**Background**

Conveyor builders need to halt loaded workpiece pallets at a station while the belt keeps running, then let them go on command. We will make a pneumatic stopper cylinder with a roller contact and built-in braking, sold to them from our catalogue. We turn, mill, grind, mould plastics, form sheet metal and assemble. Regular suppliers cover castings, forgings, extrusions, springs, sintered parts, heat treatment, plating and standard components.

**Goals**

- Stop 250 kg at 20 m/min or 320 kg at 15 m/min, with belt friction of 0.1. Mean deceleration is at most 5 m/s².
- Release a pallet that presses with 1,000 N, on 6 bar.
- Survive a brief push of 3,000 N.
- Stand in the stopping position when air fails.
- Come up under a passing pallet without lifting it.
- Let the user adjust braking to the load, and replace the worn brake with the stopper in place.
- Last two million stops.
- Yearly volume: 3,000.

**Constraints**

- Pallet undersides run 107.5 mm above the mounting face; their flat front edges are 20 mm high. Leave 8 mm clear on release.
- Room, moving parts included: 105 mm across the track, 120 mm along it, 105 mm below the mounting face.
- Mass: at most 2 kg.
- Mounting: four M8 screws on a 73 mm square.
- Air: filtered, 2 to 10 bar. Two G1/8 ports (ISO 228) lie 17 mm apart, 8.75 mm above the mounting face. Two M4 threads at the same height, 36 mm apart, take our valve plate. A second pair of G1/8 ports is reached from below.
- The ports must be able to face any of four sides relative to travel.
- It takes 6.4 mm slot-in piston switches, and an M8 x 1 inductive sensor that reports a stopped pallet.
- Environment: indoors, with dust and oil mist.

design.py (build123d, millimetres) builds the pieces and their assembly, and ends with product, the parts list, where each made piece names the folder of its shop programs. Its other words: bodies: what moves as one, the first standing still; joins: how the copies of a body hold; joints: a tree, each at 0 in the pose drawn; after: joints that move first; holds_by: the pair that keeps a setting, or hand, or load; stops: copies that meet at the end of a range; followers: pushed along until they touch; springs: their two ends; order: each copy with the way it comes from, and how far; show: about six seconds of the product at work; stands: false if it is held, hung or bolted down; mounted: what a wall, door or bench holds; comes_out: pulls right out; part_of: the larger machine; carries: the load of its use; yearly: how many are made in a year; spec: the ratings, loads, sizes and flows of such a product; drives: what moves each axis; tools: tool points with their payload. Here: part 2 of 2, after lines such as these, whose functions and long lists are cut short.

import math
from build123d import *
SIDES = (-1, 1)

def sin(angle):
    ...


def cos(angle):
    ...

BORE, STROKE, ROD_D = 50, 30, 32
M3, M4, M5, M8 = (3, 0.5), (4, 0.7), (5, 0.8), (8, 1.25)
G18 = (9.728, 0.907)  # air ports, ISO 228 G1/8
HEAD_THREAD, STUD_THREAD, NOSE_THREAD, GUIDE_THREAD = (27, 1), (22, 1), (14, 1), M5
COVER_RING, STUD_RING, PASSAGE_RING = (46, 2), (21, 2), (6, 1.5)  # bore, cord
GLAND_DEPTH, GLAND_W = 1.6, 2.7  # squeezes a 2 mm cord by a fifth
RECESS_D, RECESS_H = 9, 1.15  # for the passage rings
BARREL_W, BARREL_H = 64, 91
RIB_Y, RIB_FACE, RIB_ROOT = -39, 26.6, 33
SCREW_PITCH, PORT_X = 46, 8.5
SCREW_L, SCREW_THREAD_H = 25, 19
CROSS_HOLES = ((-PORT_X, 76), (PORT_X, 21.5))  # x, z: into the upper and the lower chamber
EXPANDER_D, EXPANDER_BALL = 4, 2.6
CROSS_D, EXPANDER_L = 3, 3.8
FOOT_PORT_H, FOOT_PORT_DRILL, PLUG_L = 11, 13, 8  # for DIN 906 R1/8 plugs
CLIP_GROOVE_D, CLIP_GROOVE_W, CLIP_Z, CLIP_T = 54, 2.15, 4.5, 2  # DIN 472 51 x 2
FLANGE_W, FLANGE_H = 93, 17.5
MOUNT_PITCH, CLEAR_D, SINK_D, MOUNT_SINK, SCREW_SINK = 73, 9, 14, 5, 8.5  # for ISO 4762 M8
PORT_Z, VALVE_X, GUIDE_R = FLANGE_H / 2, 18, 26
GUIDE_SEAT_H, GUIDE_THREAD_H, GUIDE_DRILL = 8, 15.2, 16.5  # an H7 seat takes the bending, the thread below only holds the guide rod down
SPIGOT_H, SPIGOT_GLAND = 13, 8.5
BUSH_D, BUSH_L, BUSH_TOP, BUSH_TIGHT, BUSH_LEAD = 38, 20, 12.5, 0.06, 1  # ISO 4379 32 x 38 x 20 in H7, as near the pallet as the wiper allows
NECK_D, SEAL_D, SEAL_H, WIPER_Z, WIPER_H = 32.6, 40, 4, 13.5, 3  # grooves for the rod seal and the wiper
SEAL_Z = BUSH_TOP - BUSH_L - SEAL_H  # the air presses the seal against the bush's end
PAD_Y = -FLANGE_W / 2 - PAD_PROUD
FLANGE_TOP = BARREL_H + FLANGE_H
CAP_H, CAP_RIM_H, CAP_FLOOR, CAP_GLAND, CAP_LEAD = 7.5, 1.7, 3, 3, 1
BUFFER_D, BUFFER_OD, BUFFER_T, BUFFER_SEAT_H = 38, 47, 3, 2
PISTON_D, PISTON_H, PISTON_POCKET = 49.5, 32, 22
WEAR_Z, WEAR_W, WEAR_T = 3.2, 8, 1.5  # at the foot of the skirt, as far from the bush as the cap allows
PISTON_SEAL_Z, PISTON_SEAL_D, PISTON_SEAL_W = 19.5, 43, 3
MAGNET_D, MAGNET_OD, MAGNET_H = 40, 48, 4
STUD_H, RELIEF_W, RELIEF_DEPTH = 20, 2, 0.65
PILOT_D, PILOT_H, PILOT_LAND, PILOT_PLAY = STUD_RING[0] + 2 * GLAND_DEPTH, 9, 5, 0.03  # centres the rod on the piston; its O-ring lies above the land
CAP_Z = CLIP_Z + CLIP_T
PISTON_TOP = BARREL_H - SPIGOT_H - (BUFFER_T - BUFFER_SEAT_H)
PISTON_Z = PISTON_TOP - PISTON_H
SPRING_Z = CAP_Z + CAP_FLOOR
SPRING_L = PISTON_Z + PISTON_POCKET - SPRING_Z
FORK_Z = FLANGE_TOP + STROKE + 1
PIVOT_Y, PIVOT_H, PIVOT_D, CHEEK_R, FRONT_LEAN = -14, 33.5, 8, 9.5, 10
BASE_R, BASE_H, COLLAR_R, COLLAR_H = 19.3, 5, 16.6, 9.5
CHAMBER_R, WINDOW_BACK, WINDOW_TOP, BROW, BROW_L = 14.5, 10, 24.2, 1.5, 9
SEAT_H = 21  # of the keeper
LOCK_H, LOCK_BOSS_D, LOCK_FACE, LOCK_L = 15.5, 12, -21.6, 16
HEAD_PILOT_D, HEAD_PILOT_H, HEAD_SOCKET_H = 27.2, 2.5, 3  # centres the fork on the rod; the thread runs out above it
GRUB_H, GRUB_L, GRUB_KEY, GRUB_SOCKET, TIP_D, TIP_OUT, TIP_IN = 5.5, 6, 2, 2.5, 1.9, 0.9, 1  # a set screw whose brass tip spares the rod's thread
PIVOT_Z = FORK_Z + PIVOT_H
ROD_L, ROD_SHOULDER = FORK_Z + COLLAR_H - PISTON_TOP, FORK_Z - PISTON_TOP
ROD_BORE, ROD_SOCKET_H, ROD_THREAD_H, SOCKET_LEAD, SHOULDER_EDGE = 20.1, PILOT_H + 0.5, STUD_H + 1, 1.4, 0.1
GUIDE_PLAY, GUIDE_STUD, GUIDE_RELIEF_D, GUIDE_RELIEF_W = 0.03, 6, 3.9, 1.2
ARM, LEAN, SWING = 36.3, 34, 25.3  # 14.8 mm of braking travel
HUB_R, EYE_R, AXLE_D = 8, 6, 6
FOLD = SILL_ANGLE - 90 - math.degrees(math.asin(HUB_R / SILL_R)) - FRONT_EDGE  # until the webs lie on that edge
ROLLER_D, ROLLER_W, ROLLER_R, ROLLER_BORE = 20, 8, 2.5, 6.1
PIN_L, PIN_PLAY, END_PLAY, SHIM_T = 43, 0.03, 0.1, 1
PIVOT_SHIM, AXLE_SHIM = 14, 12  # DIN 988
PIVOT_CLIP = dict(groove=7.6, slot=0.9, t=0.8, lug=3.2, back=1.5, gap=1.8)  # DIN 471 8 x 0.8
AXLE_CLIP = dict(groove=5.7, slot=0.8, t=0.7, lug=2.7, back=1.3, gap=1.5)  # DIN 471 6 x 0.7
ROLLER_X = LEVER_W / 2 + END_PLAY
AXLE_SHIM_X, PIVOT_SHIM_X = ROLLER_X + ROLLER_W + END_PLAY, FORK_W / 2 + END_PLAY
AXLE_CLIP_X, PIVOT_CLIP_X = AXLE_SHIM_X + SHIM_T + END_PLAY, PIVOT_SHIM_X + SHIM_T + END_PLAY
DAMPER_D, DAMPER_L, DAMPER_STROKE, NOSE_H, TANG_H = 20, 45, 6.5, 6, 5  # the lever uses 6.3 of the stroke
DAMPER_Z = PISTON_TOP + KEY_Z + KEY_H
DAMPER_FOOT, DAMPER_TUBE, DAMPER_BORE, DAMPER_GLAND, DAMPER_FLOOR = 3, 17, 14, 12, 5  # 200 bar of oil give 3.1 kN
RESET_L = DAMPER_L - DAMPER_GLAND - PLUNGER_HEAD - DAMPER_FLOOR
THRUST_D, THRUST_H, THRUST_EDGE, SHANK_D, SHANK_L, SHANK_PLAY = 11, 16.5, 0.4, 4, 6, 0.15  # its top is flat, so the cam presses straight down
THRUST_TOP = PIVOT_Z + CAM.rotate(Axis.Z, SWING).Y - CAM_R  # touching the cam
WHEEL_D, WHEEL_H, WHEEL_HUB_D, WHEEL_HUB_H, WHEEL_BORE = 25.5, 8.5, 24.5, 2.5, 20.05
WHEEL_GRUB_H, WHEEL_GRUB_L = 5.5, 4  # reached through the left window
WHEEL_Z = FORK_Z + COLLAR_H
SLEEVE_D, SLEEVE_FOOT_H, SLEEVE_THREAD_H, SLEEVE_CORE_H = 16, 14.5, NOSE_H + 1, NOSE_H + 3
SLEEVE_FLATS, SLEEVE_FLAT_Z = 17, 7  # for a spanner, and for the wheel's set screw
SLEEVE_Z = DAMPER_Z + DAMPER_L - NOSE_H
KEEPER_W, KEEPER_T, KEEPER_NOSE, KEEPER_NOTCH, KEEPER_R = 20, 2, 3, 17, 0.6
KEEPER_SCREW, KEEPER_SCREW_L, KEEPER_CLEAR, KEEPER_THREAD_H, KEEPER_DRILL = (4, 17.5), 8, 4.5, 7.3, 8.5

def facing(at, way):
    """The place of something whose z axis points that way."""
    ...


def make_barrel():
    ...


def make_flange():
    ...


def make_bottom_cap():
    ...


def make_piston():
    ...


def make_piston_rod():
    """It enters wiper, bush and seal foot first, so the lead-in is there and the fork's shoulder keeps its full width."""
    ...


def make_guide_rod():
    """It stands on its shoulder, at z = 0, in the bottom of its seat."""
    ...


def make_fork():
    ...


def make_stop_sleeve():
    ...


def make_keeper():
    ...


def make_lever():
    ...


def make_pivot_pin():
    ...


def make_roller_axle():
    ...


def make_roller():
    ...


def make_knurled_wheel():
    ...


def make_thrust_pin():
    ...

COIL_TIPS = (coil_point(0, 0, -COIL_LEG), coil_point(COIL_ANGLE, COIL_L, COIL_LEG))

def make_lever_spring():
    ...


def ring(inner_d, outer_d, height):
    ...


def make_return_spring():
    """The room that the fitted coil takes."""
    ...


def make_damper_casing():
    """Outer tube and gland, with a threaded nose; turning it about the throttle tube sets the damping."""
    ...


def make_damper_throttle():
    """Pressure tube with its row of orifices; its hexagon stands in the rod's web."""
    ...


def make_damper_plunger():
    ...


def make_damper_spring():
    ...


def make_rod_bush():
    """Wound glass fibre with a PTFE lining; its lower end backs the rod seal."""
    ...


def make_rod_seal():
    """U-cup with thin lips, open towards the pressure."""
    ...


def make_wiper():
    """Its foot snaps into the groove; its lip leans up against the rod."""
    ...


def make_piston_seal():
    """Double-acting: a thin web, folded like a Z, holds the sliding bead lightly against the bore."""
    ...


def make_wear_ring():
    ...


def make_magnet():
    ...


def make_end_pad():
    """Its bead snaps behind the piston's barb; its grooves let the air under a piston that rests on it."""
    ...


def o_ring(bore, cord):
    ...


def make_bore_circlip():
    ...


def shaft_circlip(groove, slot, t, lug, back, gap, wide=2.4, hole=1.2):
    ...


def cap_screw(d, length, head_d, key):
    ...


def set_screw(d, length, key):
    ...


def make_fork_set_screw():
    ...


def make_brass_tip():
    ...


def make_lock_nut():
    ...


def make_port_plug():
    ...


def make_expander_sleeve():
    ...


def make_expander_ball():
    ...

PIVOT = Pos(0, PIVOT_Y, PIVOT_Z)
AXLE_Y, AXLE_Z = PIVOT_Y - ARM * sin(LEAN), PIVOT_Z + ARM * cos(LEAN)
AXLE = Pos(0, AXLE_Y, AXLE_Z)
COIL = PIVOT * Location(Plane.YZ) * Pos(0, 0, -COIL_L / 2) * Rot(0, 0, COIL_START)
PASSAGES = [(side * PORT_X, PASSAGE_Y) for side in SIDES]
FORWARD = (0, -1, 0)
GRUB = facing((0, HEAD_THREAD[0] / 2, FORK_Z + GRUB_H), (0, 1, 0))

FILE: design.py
def outward(side, x):
    """On a cross pin, x from the middle, facing out, with a circlip's lugs upward."""
    return Location(Plane((side * x, 0, 0), x_dir=(0, -side, 0), z_dir=(side, 0, 0)))


if __name__ == "__main__":
    cover_ring, passage_ring, end_pad = o_ring(*COVER_RING), o_ring(*PASSAGE_RING), make_end_pad()
    cover_screw, keeper_screw = cap_screw(M8[0], SCREW_L, 13, 6), cap_screw(M4[0], KEEPER_SCREW_L, 7, 3)
    port_plug, expander_sleeve, expander_ball, roller = make_port_plug(), make_expander_sleeve(), make_expander_ball(), make_roller()
    pivot_shim, axle_shim = ring(PIVOT_D + 0.06, PIVOT_SHIM, SHIM_T), ring(AXLE_D + 0.06, AXLE_SHIM, SHIM_T)
    pivot_clip, axle_clip = shaft_circlip(**PIVOT_CLIP), shaft_circlip(**AXLE_CLIP)
    assembly = Compound(children=[
        Location() * make_barrel(),  # Barrel-1
        Pos(0, 0, BARREL_H) * make_flange(),  # Flange-1
        *[Pos(x * SCREW_PITCH / 2, y * SCREW_PITCH / 2, FLANGE_TOP - SCREW_SINK) * cover_screw for x in SIDES for y in SIDES],  # Cover screw
        Pos(0, 0, CAP_Z) * make_bottom_cap(),  # Bottom cap-1
        Pos(0, 0, CLIP_Z) * Rot(0, 0, 180) * make_bore_circlip(),  # Bore circlip-1
        *[Pos(0, 0, z + GLAND_W / 2) * cover_ring for z in (CAP_Z + CAP_GLAND, BARREL_H - SPIGOT_GLAND)],  # Cover O-ring
        *[Pos(x, y, BARREL_H - RECESS_H / 2) * passage_ring for x, y in PASSAGES],  # Passage O-ring
        *[facing((x, y, 0.2), (0, 0, -1)) * port_plug for x, y in PASSAGES],  # Port plug
        *[facing((x, RIB_Y + EXPANDER_L, z), FORWARD) * expander_sleeve for x, z in CROSS_HOLES],  # Expander sleeve
        *[Pos(x, RIB_Y + 0.2 + EXPANDER_BALL / 2, z) * expander_ball for x, z in CROSS_HOLES],  # Expander ball
        Pos(0, 0, BARREL_H + BUSH_TOP - BUSH_L) * make_rod_bush(),  # Rod bush-1
        Pos(0, 0, BARREL_H + SEAL_Z) * make_rod_seal(),  # Rod seal-1
        Pos(0, 0, BARREL_H + WIPER_Z) * make_wiper(),  # Wiper-1
        Pos(0, GUIDE_R, FLANGE_TOP - GUIDE_SEAT_H) * make_guide_rod(),  # Guide rod-1
        Pos(0, 0, PISTON_Z + BUFFER_SEAT_H) * Rot(180, 0, 0) * end_pad,  # End pad-1
        Pos(0, 0, PISTON_TOP - BUFFER_SEAT_H) * end_pad,  # End pad-2
        Pos(0, 0, SPRING_Z) * make_return_spring(),  # Return spring-1
        Pos(0, 0, PISTON_Z) * make_piston(),  # Piston-1
        Pos(0, 0, PISTON_Z + WEAR_Z + 0.1) * make_wear_ring(),  # Wear ring-1
        Pos(0, 0, PISTON_Z + PISTON_SEAL_Z + PISTON_SEAL_W / 2) * make_piston_seal(),  # Piston seal-1
        Pos(0, 0, PISTON_TOP - BUFFER_SEAT_H - MAGNET_H) * make_magnet(),  # Magnet-1
        Pos(0, 0, PISTON_TOP + PILOT_LAND + GLAND_W / 2) * o_ring(*STUD_RING),  # Stud O-ring-1
        Pos(0, 0, PISTON_TOP) * make_piston_rod(),  # Piston rod-1
        Pos(0, 0, DAMPER_Z) * make_damper_throttle(),  # Damper throttle-1
        Pos(0, 0, DAMPER_Z) * make_damper_casing(),  # Damper casing-1
        Pos(0, 0, DAMPER_Z + DAMPER_FLOOR) * make_damper_spring(),  # Damper spring-1
        Pos(0, 0, DAMPER_Z + DAMPER_FLOOR + RESET_L) * make_damper_plunger(),  # Damper plunger-1
        Pos(0, 0, THRUST_TOP - THRUST_H) * make_thrust_pin(),  # Thrust pin-1
        Pos(0, 0, WHEEL_Z) * make_knurled_wheel(),  # Knurled wheel-1
        facing((-SLEEVE_FLATS / 2 - WHEEL_GRUB_L, 0, WHEEL_Z + WHEEL_GRUB_H), (-1, 0, 0)) * set_screw(M3[0], WHEEL_GRUB_L, 1.5),  # Wheel set screw-1
        Pos(0, 0, FORK_Z) * make_fork(),  # Fork-1
        GRUB * make_fork_set_screw(),  # Fork set screw-1
        GRUB * make_brass_tip(),  # Brass tip-1
        Pos(0, 0, SLEEVE_Z) * make_stop_sleeve(),  # Stop sleeve-1
        Pos(0, 0, FORK_Z + SEAT_H) * make_keeper(),  # Keeper-1
        *[Pos(side * KEEPER_SCREW[0], KEEPER_SCREW[1], FORK_Z + SEAT_H + KEEPER_T) * keeper_screw for side in SIDES],  # Keeper screw
        facing((0, -WHEEL_D / 2 - LOCK_L, FORK_Z + LOCK_H), FORWARD) * set_screw(M8[0], LOCK_L, 4),  # Locking screw-1
        Location(Plane((0, LOCK_FACE, FORK_Z + LOCK_H), x_dir=(-sin(8), 0, cos(8)), z_dir=FORWARD)) * make_lock_nut(),  # Lock nut-1
        PIVOT * Rot(SWING, 0, 0) * make_lever(),  # Lever-1
        COIL * make_lever_spring(),  # Lever spring-1
        PIVOT * Location(Plane.YZ) * make_pivot_pin(),  # Pivot pin-1
        *[PIVOT * outward(side, PIVOT_SHIM_X) * pivot_shim for side in SIDES],  # Pivot washer
        *[PIVOT * outward(side, PIVOT_CLIP_X) * pivot_clip for side in SIDES],  # Pivot circlip
        AXLE * Location(Plane.YZ) * make_roller_axle(),  # Roller axle-1
        *[AXLE * outward(side, ROLLER_X) * roller for side in SIDES],  # Roller
        *[AXLE * outward(side, AXLE_SHIM_X) * axle_shim for side in SIDES],  # Roller washer
        *[AXLE * outward(side, AXLE_CLIP_X) * axle_clip for side in SIDES],  # Roller circlip
    ])


def thread(size, start, end, male=False):
    return {"male": male, "d": size[0], "pitch": size[1], "from": list(start), "to": list(end)}


def made(folder, material, finish, **more):
    return {"folder": folder, "material": material, "finish": finish, **more}


def bought(name, material, finish, grams, **more):
    return {"bought": name, "material": material, "finish": finish, "grams": grams, **more}


DAMPER = "adjustable hydraulic shock absorber 20 x 45, nose M14x1, stroke 6.5, 20 J, casing as end stop for 8 kN, return spring 20 to 30 N"
BRASS_TIPPED = "set screw with brass tip M4 x 6, socket 2"
EXPANDER = "ball expander sealing plug 4 mm"
DAMPER_COPIES = ["Damper throttle-1", "Damper casing-1", "Damper spring-1", "Damper plunger-1"]
GUIDE_OUT = 360 * (GUIDE_STUD + GUIDE_SEAT_H + 1) / GUIDE_THREAD[1]  # degrees until the guide rod is out, and the head can be turned
X, Y, Z = [1, 0, 0], [0, 1, 0], [0, 0, 1]
LEFT, FRONT, BELOW = [-1, 0, 0], [0, -1, 0], [0, 0, -1]


def put(*copies, way=None, travel=None):
    return {"put": list(copies), **({"from": way, "travel": travel} if way else {})}


# Supply: filtered air at 2 to 10 bar. The left port lowers the rod, the right one raises it; without air the spring raises it.
# There are no cables: piston switches, the lever sensor and the valve are accessories.
# It lowers under a push of 1000 N at 6 bar: bush and wear ring, 41 apart and greased, bear 3800 and 2800 N and rub with 400 N at a friction of 0.06;
# rollers, seals and spring add 160 N, against 696 N of air. Without air the spring's 80 N lift 8 N of weight against 30 N of seal drag.
# It brakes with 19 J: 250 kg at 20 m/min bring 17.5 J with the belt's drag, and 320 kg at 15 m/min 14.6 J. The cam bears 1200 MPa along its line.
# All threads but the locking screw's and the ports' go in with thread locker; the port plugs go in with sealant.
# While a 14 mm key holds the rod from above, fork and piston are tightened to 35 kN (130 and 120 N m); both joints stay shut under 3000 N at the rollers.
# Fork and lever come from the foundry quenched and tempered, to a yield of 650 MPa. So do the bars for the piston rod (600 MPa) and the guide rod (900 MPa).
# For new seals the cylinder is opened at the flange and the piston unscrewed; the fork stays on the rod.
# The damper is changed from above, with the cylinder in place: pivot pin and lever out, keeper off, the wheel's set screw slack.
product = {
    "name": "Pneumatic pallet stopper with damped roller lever, bore 50, stroke 30",
    "yearly": 3000,
    "part_of": "pallet conveyor",
    "stands": False,
    "mounted": ["Flange-1"],
    "pieces": {
        "Barrel": made("barrel", "aluminium 6063-T6", "anodised aluminium", threads=[thread(G18, (x, y, 0), (x, y, FOOT_PORT_H)) for x, y in PASSAGES]),
        "Flange": made("flange", "aluminium A380", "aluminium", threads=[
            thread(GUIDE_THREAD, (GUIDE_R * cos(a), GUIDE_R * sin(a), FLANGE_H - GUIDE_SEAT_H), (GUIDE_R * cos(a), GUIDE_R * sin(a), FLANGE_H - GUIDE_THREAD_H)) for a in range(0, 360, 90)]),
        "Bottom cap": made("bottom_cap", "aluminium 6061-T6", "anodised aluminium"),
        "Piston": made("piston", "aluminium 7075-T6", "aluminium", threads=[thread(STUD_THREAD, (0, 0, PISTON_H + PILOT_H + RELIEF_W), (0, 0, PISTON_H + STUD_H), True)]),
        "Piston rod": made("piston_rod", "stainless steel 420", "polished stainless steel", threads=[
            thread(STUD_THREAD, (0, 0, ROD_SOCKET_H), (0, 0, ROD_THREAD_H)), thread(HEAD_THREAD, (0, 0, ROD_SHOULDER + HEAD_SOCKET_H), (0, 0, ROD_L), True)]),
        "Guide rod": made("guide_rod", "alloy steel 42CrMo4", "chrome", threads=[thread(GUIDE_THREAD, (0, 0, -GUIDE_RELIEF_W), (0, 0, -GUIDE_STUD), True)]),
        "Fork": made("fork", "alloy steel 42CrMo4", "nickel", threads=[
            thread(HEAD_THREAD, (0, 0, HEAD_SOCKET_H), (0, 0, COLLAR_H)), thread(M8, (0, LOCK_FACE, LOCK_H), (0, -CHAMBER_R, LOCK_H))]),
        "Lever": made("lever", "alloy steel 42CrMo4", "nickel"),
        "Stop sleeve": made("stop_sleeve", "steel C45", "blackened steel", threads=[thread(NOSE_THREAD, (0, 0, 0), (0, 0, SLEEVE_THREAD_H))]),
        "Keeper": made("keeper", "mild steel S235", "blackened steel"),
        "Pivot pin": made("pivot_pin", "steel C45", "nickel"),
        "Roller axle": made("roller_axle", "steel C45", "nickel"),
        "Roller": made("roller", "acetal (POM)", "white plastic"),
        "Knurled wheel": made("knurled_wheel", "free-cutting steel 11SMnPb30", "blackened steel"),  # the knurl is rolled on the lathe but drawn smooth
        "Thrust pin": made("thrust_pin", "bearing steel 100Cr6", "steel"),
        "Return spring": made("return_spring", "spring steel", "spring steel"),
        "Lever spring": made("lever_spring", "stainless spring steel 301", "stainless steel", flexible=True),
        "Damper throttle": bought(DAMPER, "steel", "steel", 33),
        "Damper casing": bought(DAMPER, "steel", "blackened steel", 36, threads=[thread(NOSE_THREAD, (0, 0, DAMPER_L - NOSE_H), (0, 0, DAMPER_L), True)]),
        "Damper spring": bought(DAMPER, "spring steel", "spring steel", 2),
        "Damper plunger": bought(DAMPER, "steel", "chrome", 13),
        "Rod bush": bought("filament-wound bush 32 x 38 x 20, ISO 4379, bore E6, PTFE-lined, 140 MPa, friction 0.06", "glass-fibre epoxy with PTFE lining", "dark grey plastic", 12.5),
        "Rod seal": bought("low-friction pneumatic rod lip seal 32 x 40 x 3.5, U-cup, groove 40 x 4, drag 10 N", "rubber NBR", "black rubber", 1.3),
        "Wiper": bought("pneumatic rod wiper 32 x 40 x 4, groove 40 x 3, drag 5 N", "rubber NBR", "black rubber", 1.4),
        "Piston seal": bought("low-friction double-acting pneumatic piston seal 50 x 43 x 2.4, Z profile, drag 15 N", "rubber NBR", "black rubber", 1),
        "Wear ring": bought("split piston guide ring 50 x 47 x 8, PTFE-lined fabric laminate, 100 MPa, friction 0.06 greased", "phenolic laminate with PTFE lining", "grey plastic", 2.5, flexible=True),
        "Magnet": bought("bonded ferrite ring magnet 48 x 40 x 4", "ferrite", "dark grey plastic", 8),
        "End pad": bought("cylinder cushion ring 47 x 38 x 3, with snap bead", "TPU", "#c8b060 rubber", 2),
        "Cover O-ring": {"bought": "ORING 46x2", "material": "rubber NBR"},
        "Passage O-ring": {"bought": "ORING 6x1.5", "material": "rubber NBR"},
        "Stud O-ring": {"bought": "ORING 21x2", "material": "rubber NBR"},
        "Bore circlip": bought("bore circlip DIN 472 51 x 2, groove 54 x 2.15", "spring steel", "blackened steel", 8.5, flexible=True),
        "Port plug": bought("taper screw plug DIN906 R1/8, steel, hexagon socket 5", "mild steel S235", "zinc steel", 3.6,
                            threads=[{**thread(G18, (0, 0, 0), (0, 0, -PLUG_L), True), "taper": "1:16"}]),
        "Expander sleeve": bought(EXPANDER, "steel", "blackened steel", 0.2),
        "Expander ball": bought(EXPANDER, "steel", "steel", 0.1),
        "Cover screw": {"bought": "ISO4762 M8x25", "finish": "zinc steel"},
        "Keeper screw": {"bought": "ISO4762 M4x8", "finish": "blackened steel"},
        "Fork set screw": bought(BRASS_TIPPED, "steel, 45H", "blackened steel", 0.3, threads=[thread(M4, (0, 0, TIP_OUT), (0, 0, GRUB_L), True)]),
        "Brass tip": bought(BRASS_TIPPED, "brass", "brass", 0.046),
        "Wheel set screw": {"bought": "ISO4026 M3x4"},
        "Locking screw": {"bought": "ISO4026 M8x16", "finish": "stainless steel"},
        "Lock nut": {"bought": "ISO4035 M8", "finish": "stainless steel"},
        "Pivot washer": bought("shim ring 8 x 14 x 1, steel, DIN 988", "steel", "steel", 0.8),
        "Roller washer": bought("shim ring 6 x 12 x 1, steel, DIN 988", "steel", "steel", 0.7),
        "Pivot circlip": bought("shaft circlip DIN 471 8 x 0.8, groove 7.6 x 0.9", "spring steel", "steel", 0.24, flexible=True),
        "Roller circlip": bought("shaft circlip DIN 471 6 x 0.7, groove 5.7 x 0.8", "spring steel", "steel", 0.14, flexible=True),
    },
    "bodies": {
        "frame": ["Barrel-1", "Flange-1"],
        "guide rod": ["Guide rod-1"],
        "piston rings": ["Wear ring-1", "Piston seal-1"],
        "rod": ["Piston-1", "Magnet-1", "End pad-1", "End pad-2", "Stud O-ring-1", "Piston rod-1", "Damper throttle-1", "Damper spring-1", "Fork-1", "Fork set screw-1",
                "Brass tip-1", "Keeper-1", "Keeper screw-1", "Keeper screw-2", "Pivot pin-1", "Pivot washer-1", "Pivot washer-2", "Pivot circlip-1", "Pivot circlip-2", "Lever spring-1"],
        "lever": ["Lever-1", "Roller axle-1", "Roller washer-1", "Roller washer-2", "Roller circlip-1", "Roller circlip-2"],
        "left roller": ["Roller-1"],
        "right roller": ["Roller-2"],
        "plunger": ["Damper plunger-1", "Thrust pin-1"],
        "wheel": ["Knurled wheel-1", "Wheel set screw-1", "Stop sleeve-1", "Damper casing-1"],
        "locking screw": ["Locking screw-1", "Lock nut-1"],  # the nut is slackened first, and turns by itself
    },
    "joins": [
        ["Rod bush-1", "Flange-1", "press"],
        ["Expander sleeve-1", "Barrel-1", "press"], ["Expander sleeve-2", "Barrel-1", "press"],  # each slips in and is then spread by its ball
        ["End pad-1", "Piston-1", "snap"], ["End pad-2", "Piston-1", "snap"], ["Magnet-1", "Piston-1", "glue"], ["Thrust pin-1", "Damper plunger-1", "glue"],
    ],
    "joints": [
        {"name": "lift", "type": "slide", "on": "frame", "moves": "piston rings", "at": [0, 0, BARREL_H], "axis": Z, "range": [-STROKE, 0]},
        {"name": "guide", "type": "screw", "on": "frame", "moves": "guide rod", "at": [0, GUIDE_R, FLANGE_TOP], "axis": Z, "pitch": GUIDE_THREAD[1], "range": [0, GUIDE_OUT], "comes_out": True},
        {"name": "head setting", "type": "hinge", "on": "piston rings", "moves": "rod", "at": [0, 0, PISTON_TOP], "axis": Z, "after": {"guide": GUIDE_OUT},
         "holds_by": ["Guide rod-1", "Fork-1"]},  # it turns all round but is held only at the four guide holes
        {"name": "lever", "type": "hinge", "on": "rod", "moves": "lever", "at": [0, PIVOT_Y, PIVOT_Z], "axis": X, "range": [-SWING, round(FOLD, 1)]},
        {"name": "left roller", "type": "hinge", "on": "lever", "moves": "left roller", "at": [-ROLLER_X - ROLLER_W / 2, AXLE_Y, AXLE_Z], "axis": X},
        {"name": "right roller", "type": "hinge", "on": "lever", "moves": "right roller", "at": [ROLLER_X + ROLLER_W / 2, AXLE_Y, AXLE_Z], "axis": X},
        {"name": "damper", "type": "slide", "on": "rod", "moves": "plunger", "at": [0, 0, DAMPER_Z + DAMPER_L], "axis": Z, "range": [-DAMPER_STROKE, 0]},
        {"name": "lock", "type": "screw", "on": "rod", "moves": "locking screw", "at": [0, LOCK_FACE, FORK_Z + LOCK_H], "axis": Y, "pitch": M8[1], "range": [-8 * 360, 0], "comes_out": True},
        {"name": "damping", "type": "hinge", "on": "rod", "moves": "wheel", "at": [0, 0, WHEEL_Z], "axis": Z, "range": [-225, 45], "after": {"lock": -360},
         "holds_by": ["Locking screw-1", "Knurled wheel-1"]},
    ],
    "stops": [
        {"joint": "lift", "at": 0, "between": ["End pad-2", "Flange-1"]},
        {"joint": "lift", "at": -STROKE, "between": ["End pad-1", "Bottom cap-1"]},
        {"joint": "lever", "at": -SWING, "between": ["Lever-1", "Stop sleeve-1"]},
        {"joint": "lever", "at": round(FOLD, 1), "between": ["Lever-1", "Fork-1"]},
    ],
    "followers": [{"joint": "damper", "between": ["Thrust pin-1", "Lever-1"], "toward": 1}],
    "springs": [
        {"copy": "Return spring-1", "from": ["frame", [0, 0, SPRING_Z]], "to": ["rod", [0, 0, SPRING_Z + SPRING_L]]},
        {"copy": "Damper spring-1", "from": ["rod", [0, 0, DAMPER_Z + DAMPER_FLOOR]], "to": ["plunger", [0, 0, DAMPER_Z + DAMPER_FLOOR + RESET_L]]},
        {"copy": "Lever spring-1", "from": ["rod", list((COIL * Pos(COIL_TIPS[0])).position)], "to": ["lever", list((COIL * Pos(COIL_TIPS[1])).position)]},
    ],
    "drives": [{"joint": "lift", "by": ["Barrel-1", "Piston seal-1"], "rated": 696, "peak": 1178, "speed": 100}],
    "tools": [{"on": "Roller axle-1", "at": [0, AXLE_Y, AXLE_Z], "payload_kg": 0}],  # it stops 320 kg, and lifts nothing
    "order": [
        put("Barrel-1"),
        put("Expander sleeve-1", "Expander ball-1", way=FRONT, travel=10),
        put("Expander sleeve-2", "Expander ball-2", way=FRONT, travel=10),
        put("Port plug-1", "Port plug-2", way=BELOW, travel=15),
        {"group": "cap", "steps": [put("Bottom cap-1"), put("Cover O-ring-1", way=Z, travel=12)]},
        put("@cap", way=BELOW, travel=30),
        put("Bore circlip-1", way=BELOW, travel=12),
        put("Return spring-1", way=Z, travel=90),
        put("Passage O-ring-1", "Passage O-ring-2", way=Z, travel=10),
        {"group": "flange", "steps": [
            put("Flange-1"), put("Rod bush-1", way=BELOW, travel=30), put("Rod seal-1", way=BELOW, travel=10), put("Wiper-1", way=Z, travel=10), put("Cover O-ring-2", way=BELOW, travel=12)]},
        {"group": "piston", "steps": [
            put("Piston-1"), put("Wear ring-1", way=BELOW, travel=15), put("Piston seal-1", way=Z, travel=30), put("Magnet-1", way=Z, travel=25),
            put("End pad-1", way=BELOW, travel=8), put("End pad-2", way=Z, travel=25), put("Stud O-ring-1", way=Z, travel=20)]},
        {"group": "rod", "steps": [
            put("Piston rod-1"), put("Knurled wheel-1", way=Z, travel=10), put("Fork-1", way=Z, travel=30), put("Fork set screw-1", "Brass tip-1", way=Y, travel=20),
            put("@flange", way=BELOW, travel=40), put("@piston", way=BELOW, travel=25)]},
        put("@rod", way=Z, travel=55),
        {"put": ["Cover screw-1", "Cover screw-2"], "path": [[0, 0, SCREW_L + SCREW_SINK + 0.5], [-20, 0, 0]]},  # beside the fork's foot
        {"put": ["Cover screw-3", "Cover screw-4"], "path": [[0, 0, SCREW_L + SCREW_SINK + 0.5], [20, 0, 0]]},
        put("Guide rod-1", way=Z, travel=65),
        {"group": "damper", "steps": [put(*DAMPER_COPIES), put("Stop sleeve-1", way=Z, travel=15), put("Thrust pin-1", way=Z, travel=20)]},
        put("@damper", way=Z, travel=90),
        put("Wheel set screw-1", way=LEFT, travel=15),
        put("Keeper-1", way=Z, travel=30),
        put("Keeper screw-1", "Keeper screw-2", way=Z, travel=30),
        put("Locking screw-1", way=FRONT, travel=15),
        put("Lock nut-1", way=FRONT, travel=12),
        {"group": "lever", "steps": [
            put("Lever-1"), put("Roller axle-1", way=X, travel=40),
            put("Roller-1", way=LEFT, travel=15), put("Roller washer-1", way=LEFT, travel=8), put("Roller circlip-1", way=LEFT, travel=6),
            put("Roller-2", way=X, travel=15), put("Roller washer-2", way=X, travel=8), put("Roller circlip-2", way=X, travel=6),
            put("Lever spring-1", way=[0, -cos(SWING), -sin(SWING)], travel=30)]},
        put("@lever", way=Z, travel=30),
        put("Pivot pin-1", way=X, travel=45),
        put("Pivot washer-1", way=LEFT, travel=8), put("Pivot circlip-1", way=LEFT, travel=6),
        put("Pivot washer-2", way=X, travel=8), put("Pivot circlip-2", way=X, travel=6),
    ],
    "show": [
        {"move": {"lever": -SWING, "left roller": 30, "right roller": 30}, "seconds": 1.2},  # a pallet is braked
        {"move": {"lift": -STROKE, "left roller": -140, "right roller": -140}, "seconds": 1},  # and let go
        {"move": {"lever": 0}, "seconds": 0.6},  # the damper resets the lever
        {"move": {"lift": 0, "lever": 31}, "seconds": 1.2},  # which folds under the passing pallet
        {"move": {"left roller": -720, "right roller": -720}, "seconds": 1.2, "steady": True},
        {"move": {"lever": 0}, "seconds": 0.8},
    ],
    "carries": [{"on": ["Roller-1", "Roller-2"], "newtons": 3000, "way": Y}],  # a pallet's push; it reaches this only once the lever is on its stop
    "spec": {
        "size": [93, 94, None], "grams": 1800,
        "mates": [["Flange-1", "G1/8"], ["Barrel-1", "G1/8"], ["Flange-1", f"holes {MOUNT_PITCH}"], ["Flange-1", "M4"], ["Fork-1", "M8x1"]],
        "loads": [{"in": "Barrel-1", "bar": 10}],
        "flows": [
            {"of": "air", "bar": 10, "in": [-PORT_X, PAD_Y + 2, BARREL_H + PORT_Z], "out": [-PORT_X, -(BORE / 2 - 1.5), CROSS_HOLES[0][1]], "bore": CROSS_D},
            {"of": "air", "bar": 10, "in": [PORT_X, PAD_Y + 2, BARREL_H + PORT_Z], "out": [0, 0, SPRING_Z + STROKE / 2], "bore": CROSS_D},
        ],
    },
}
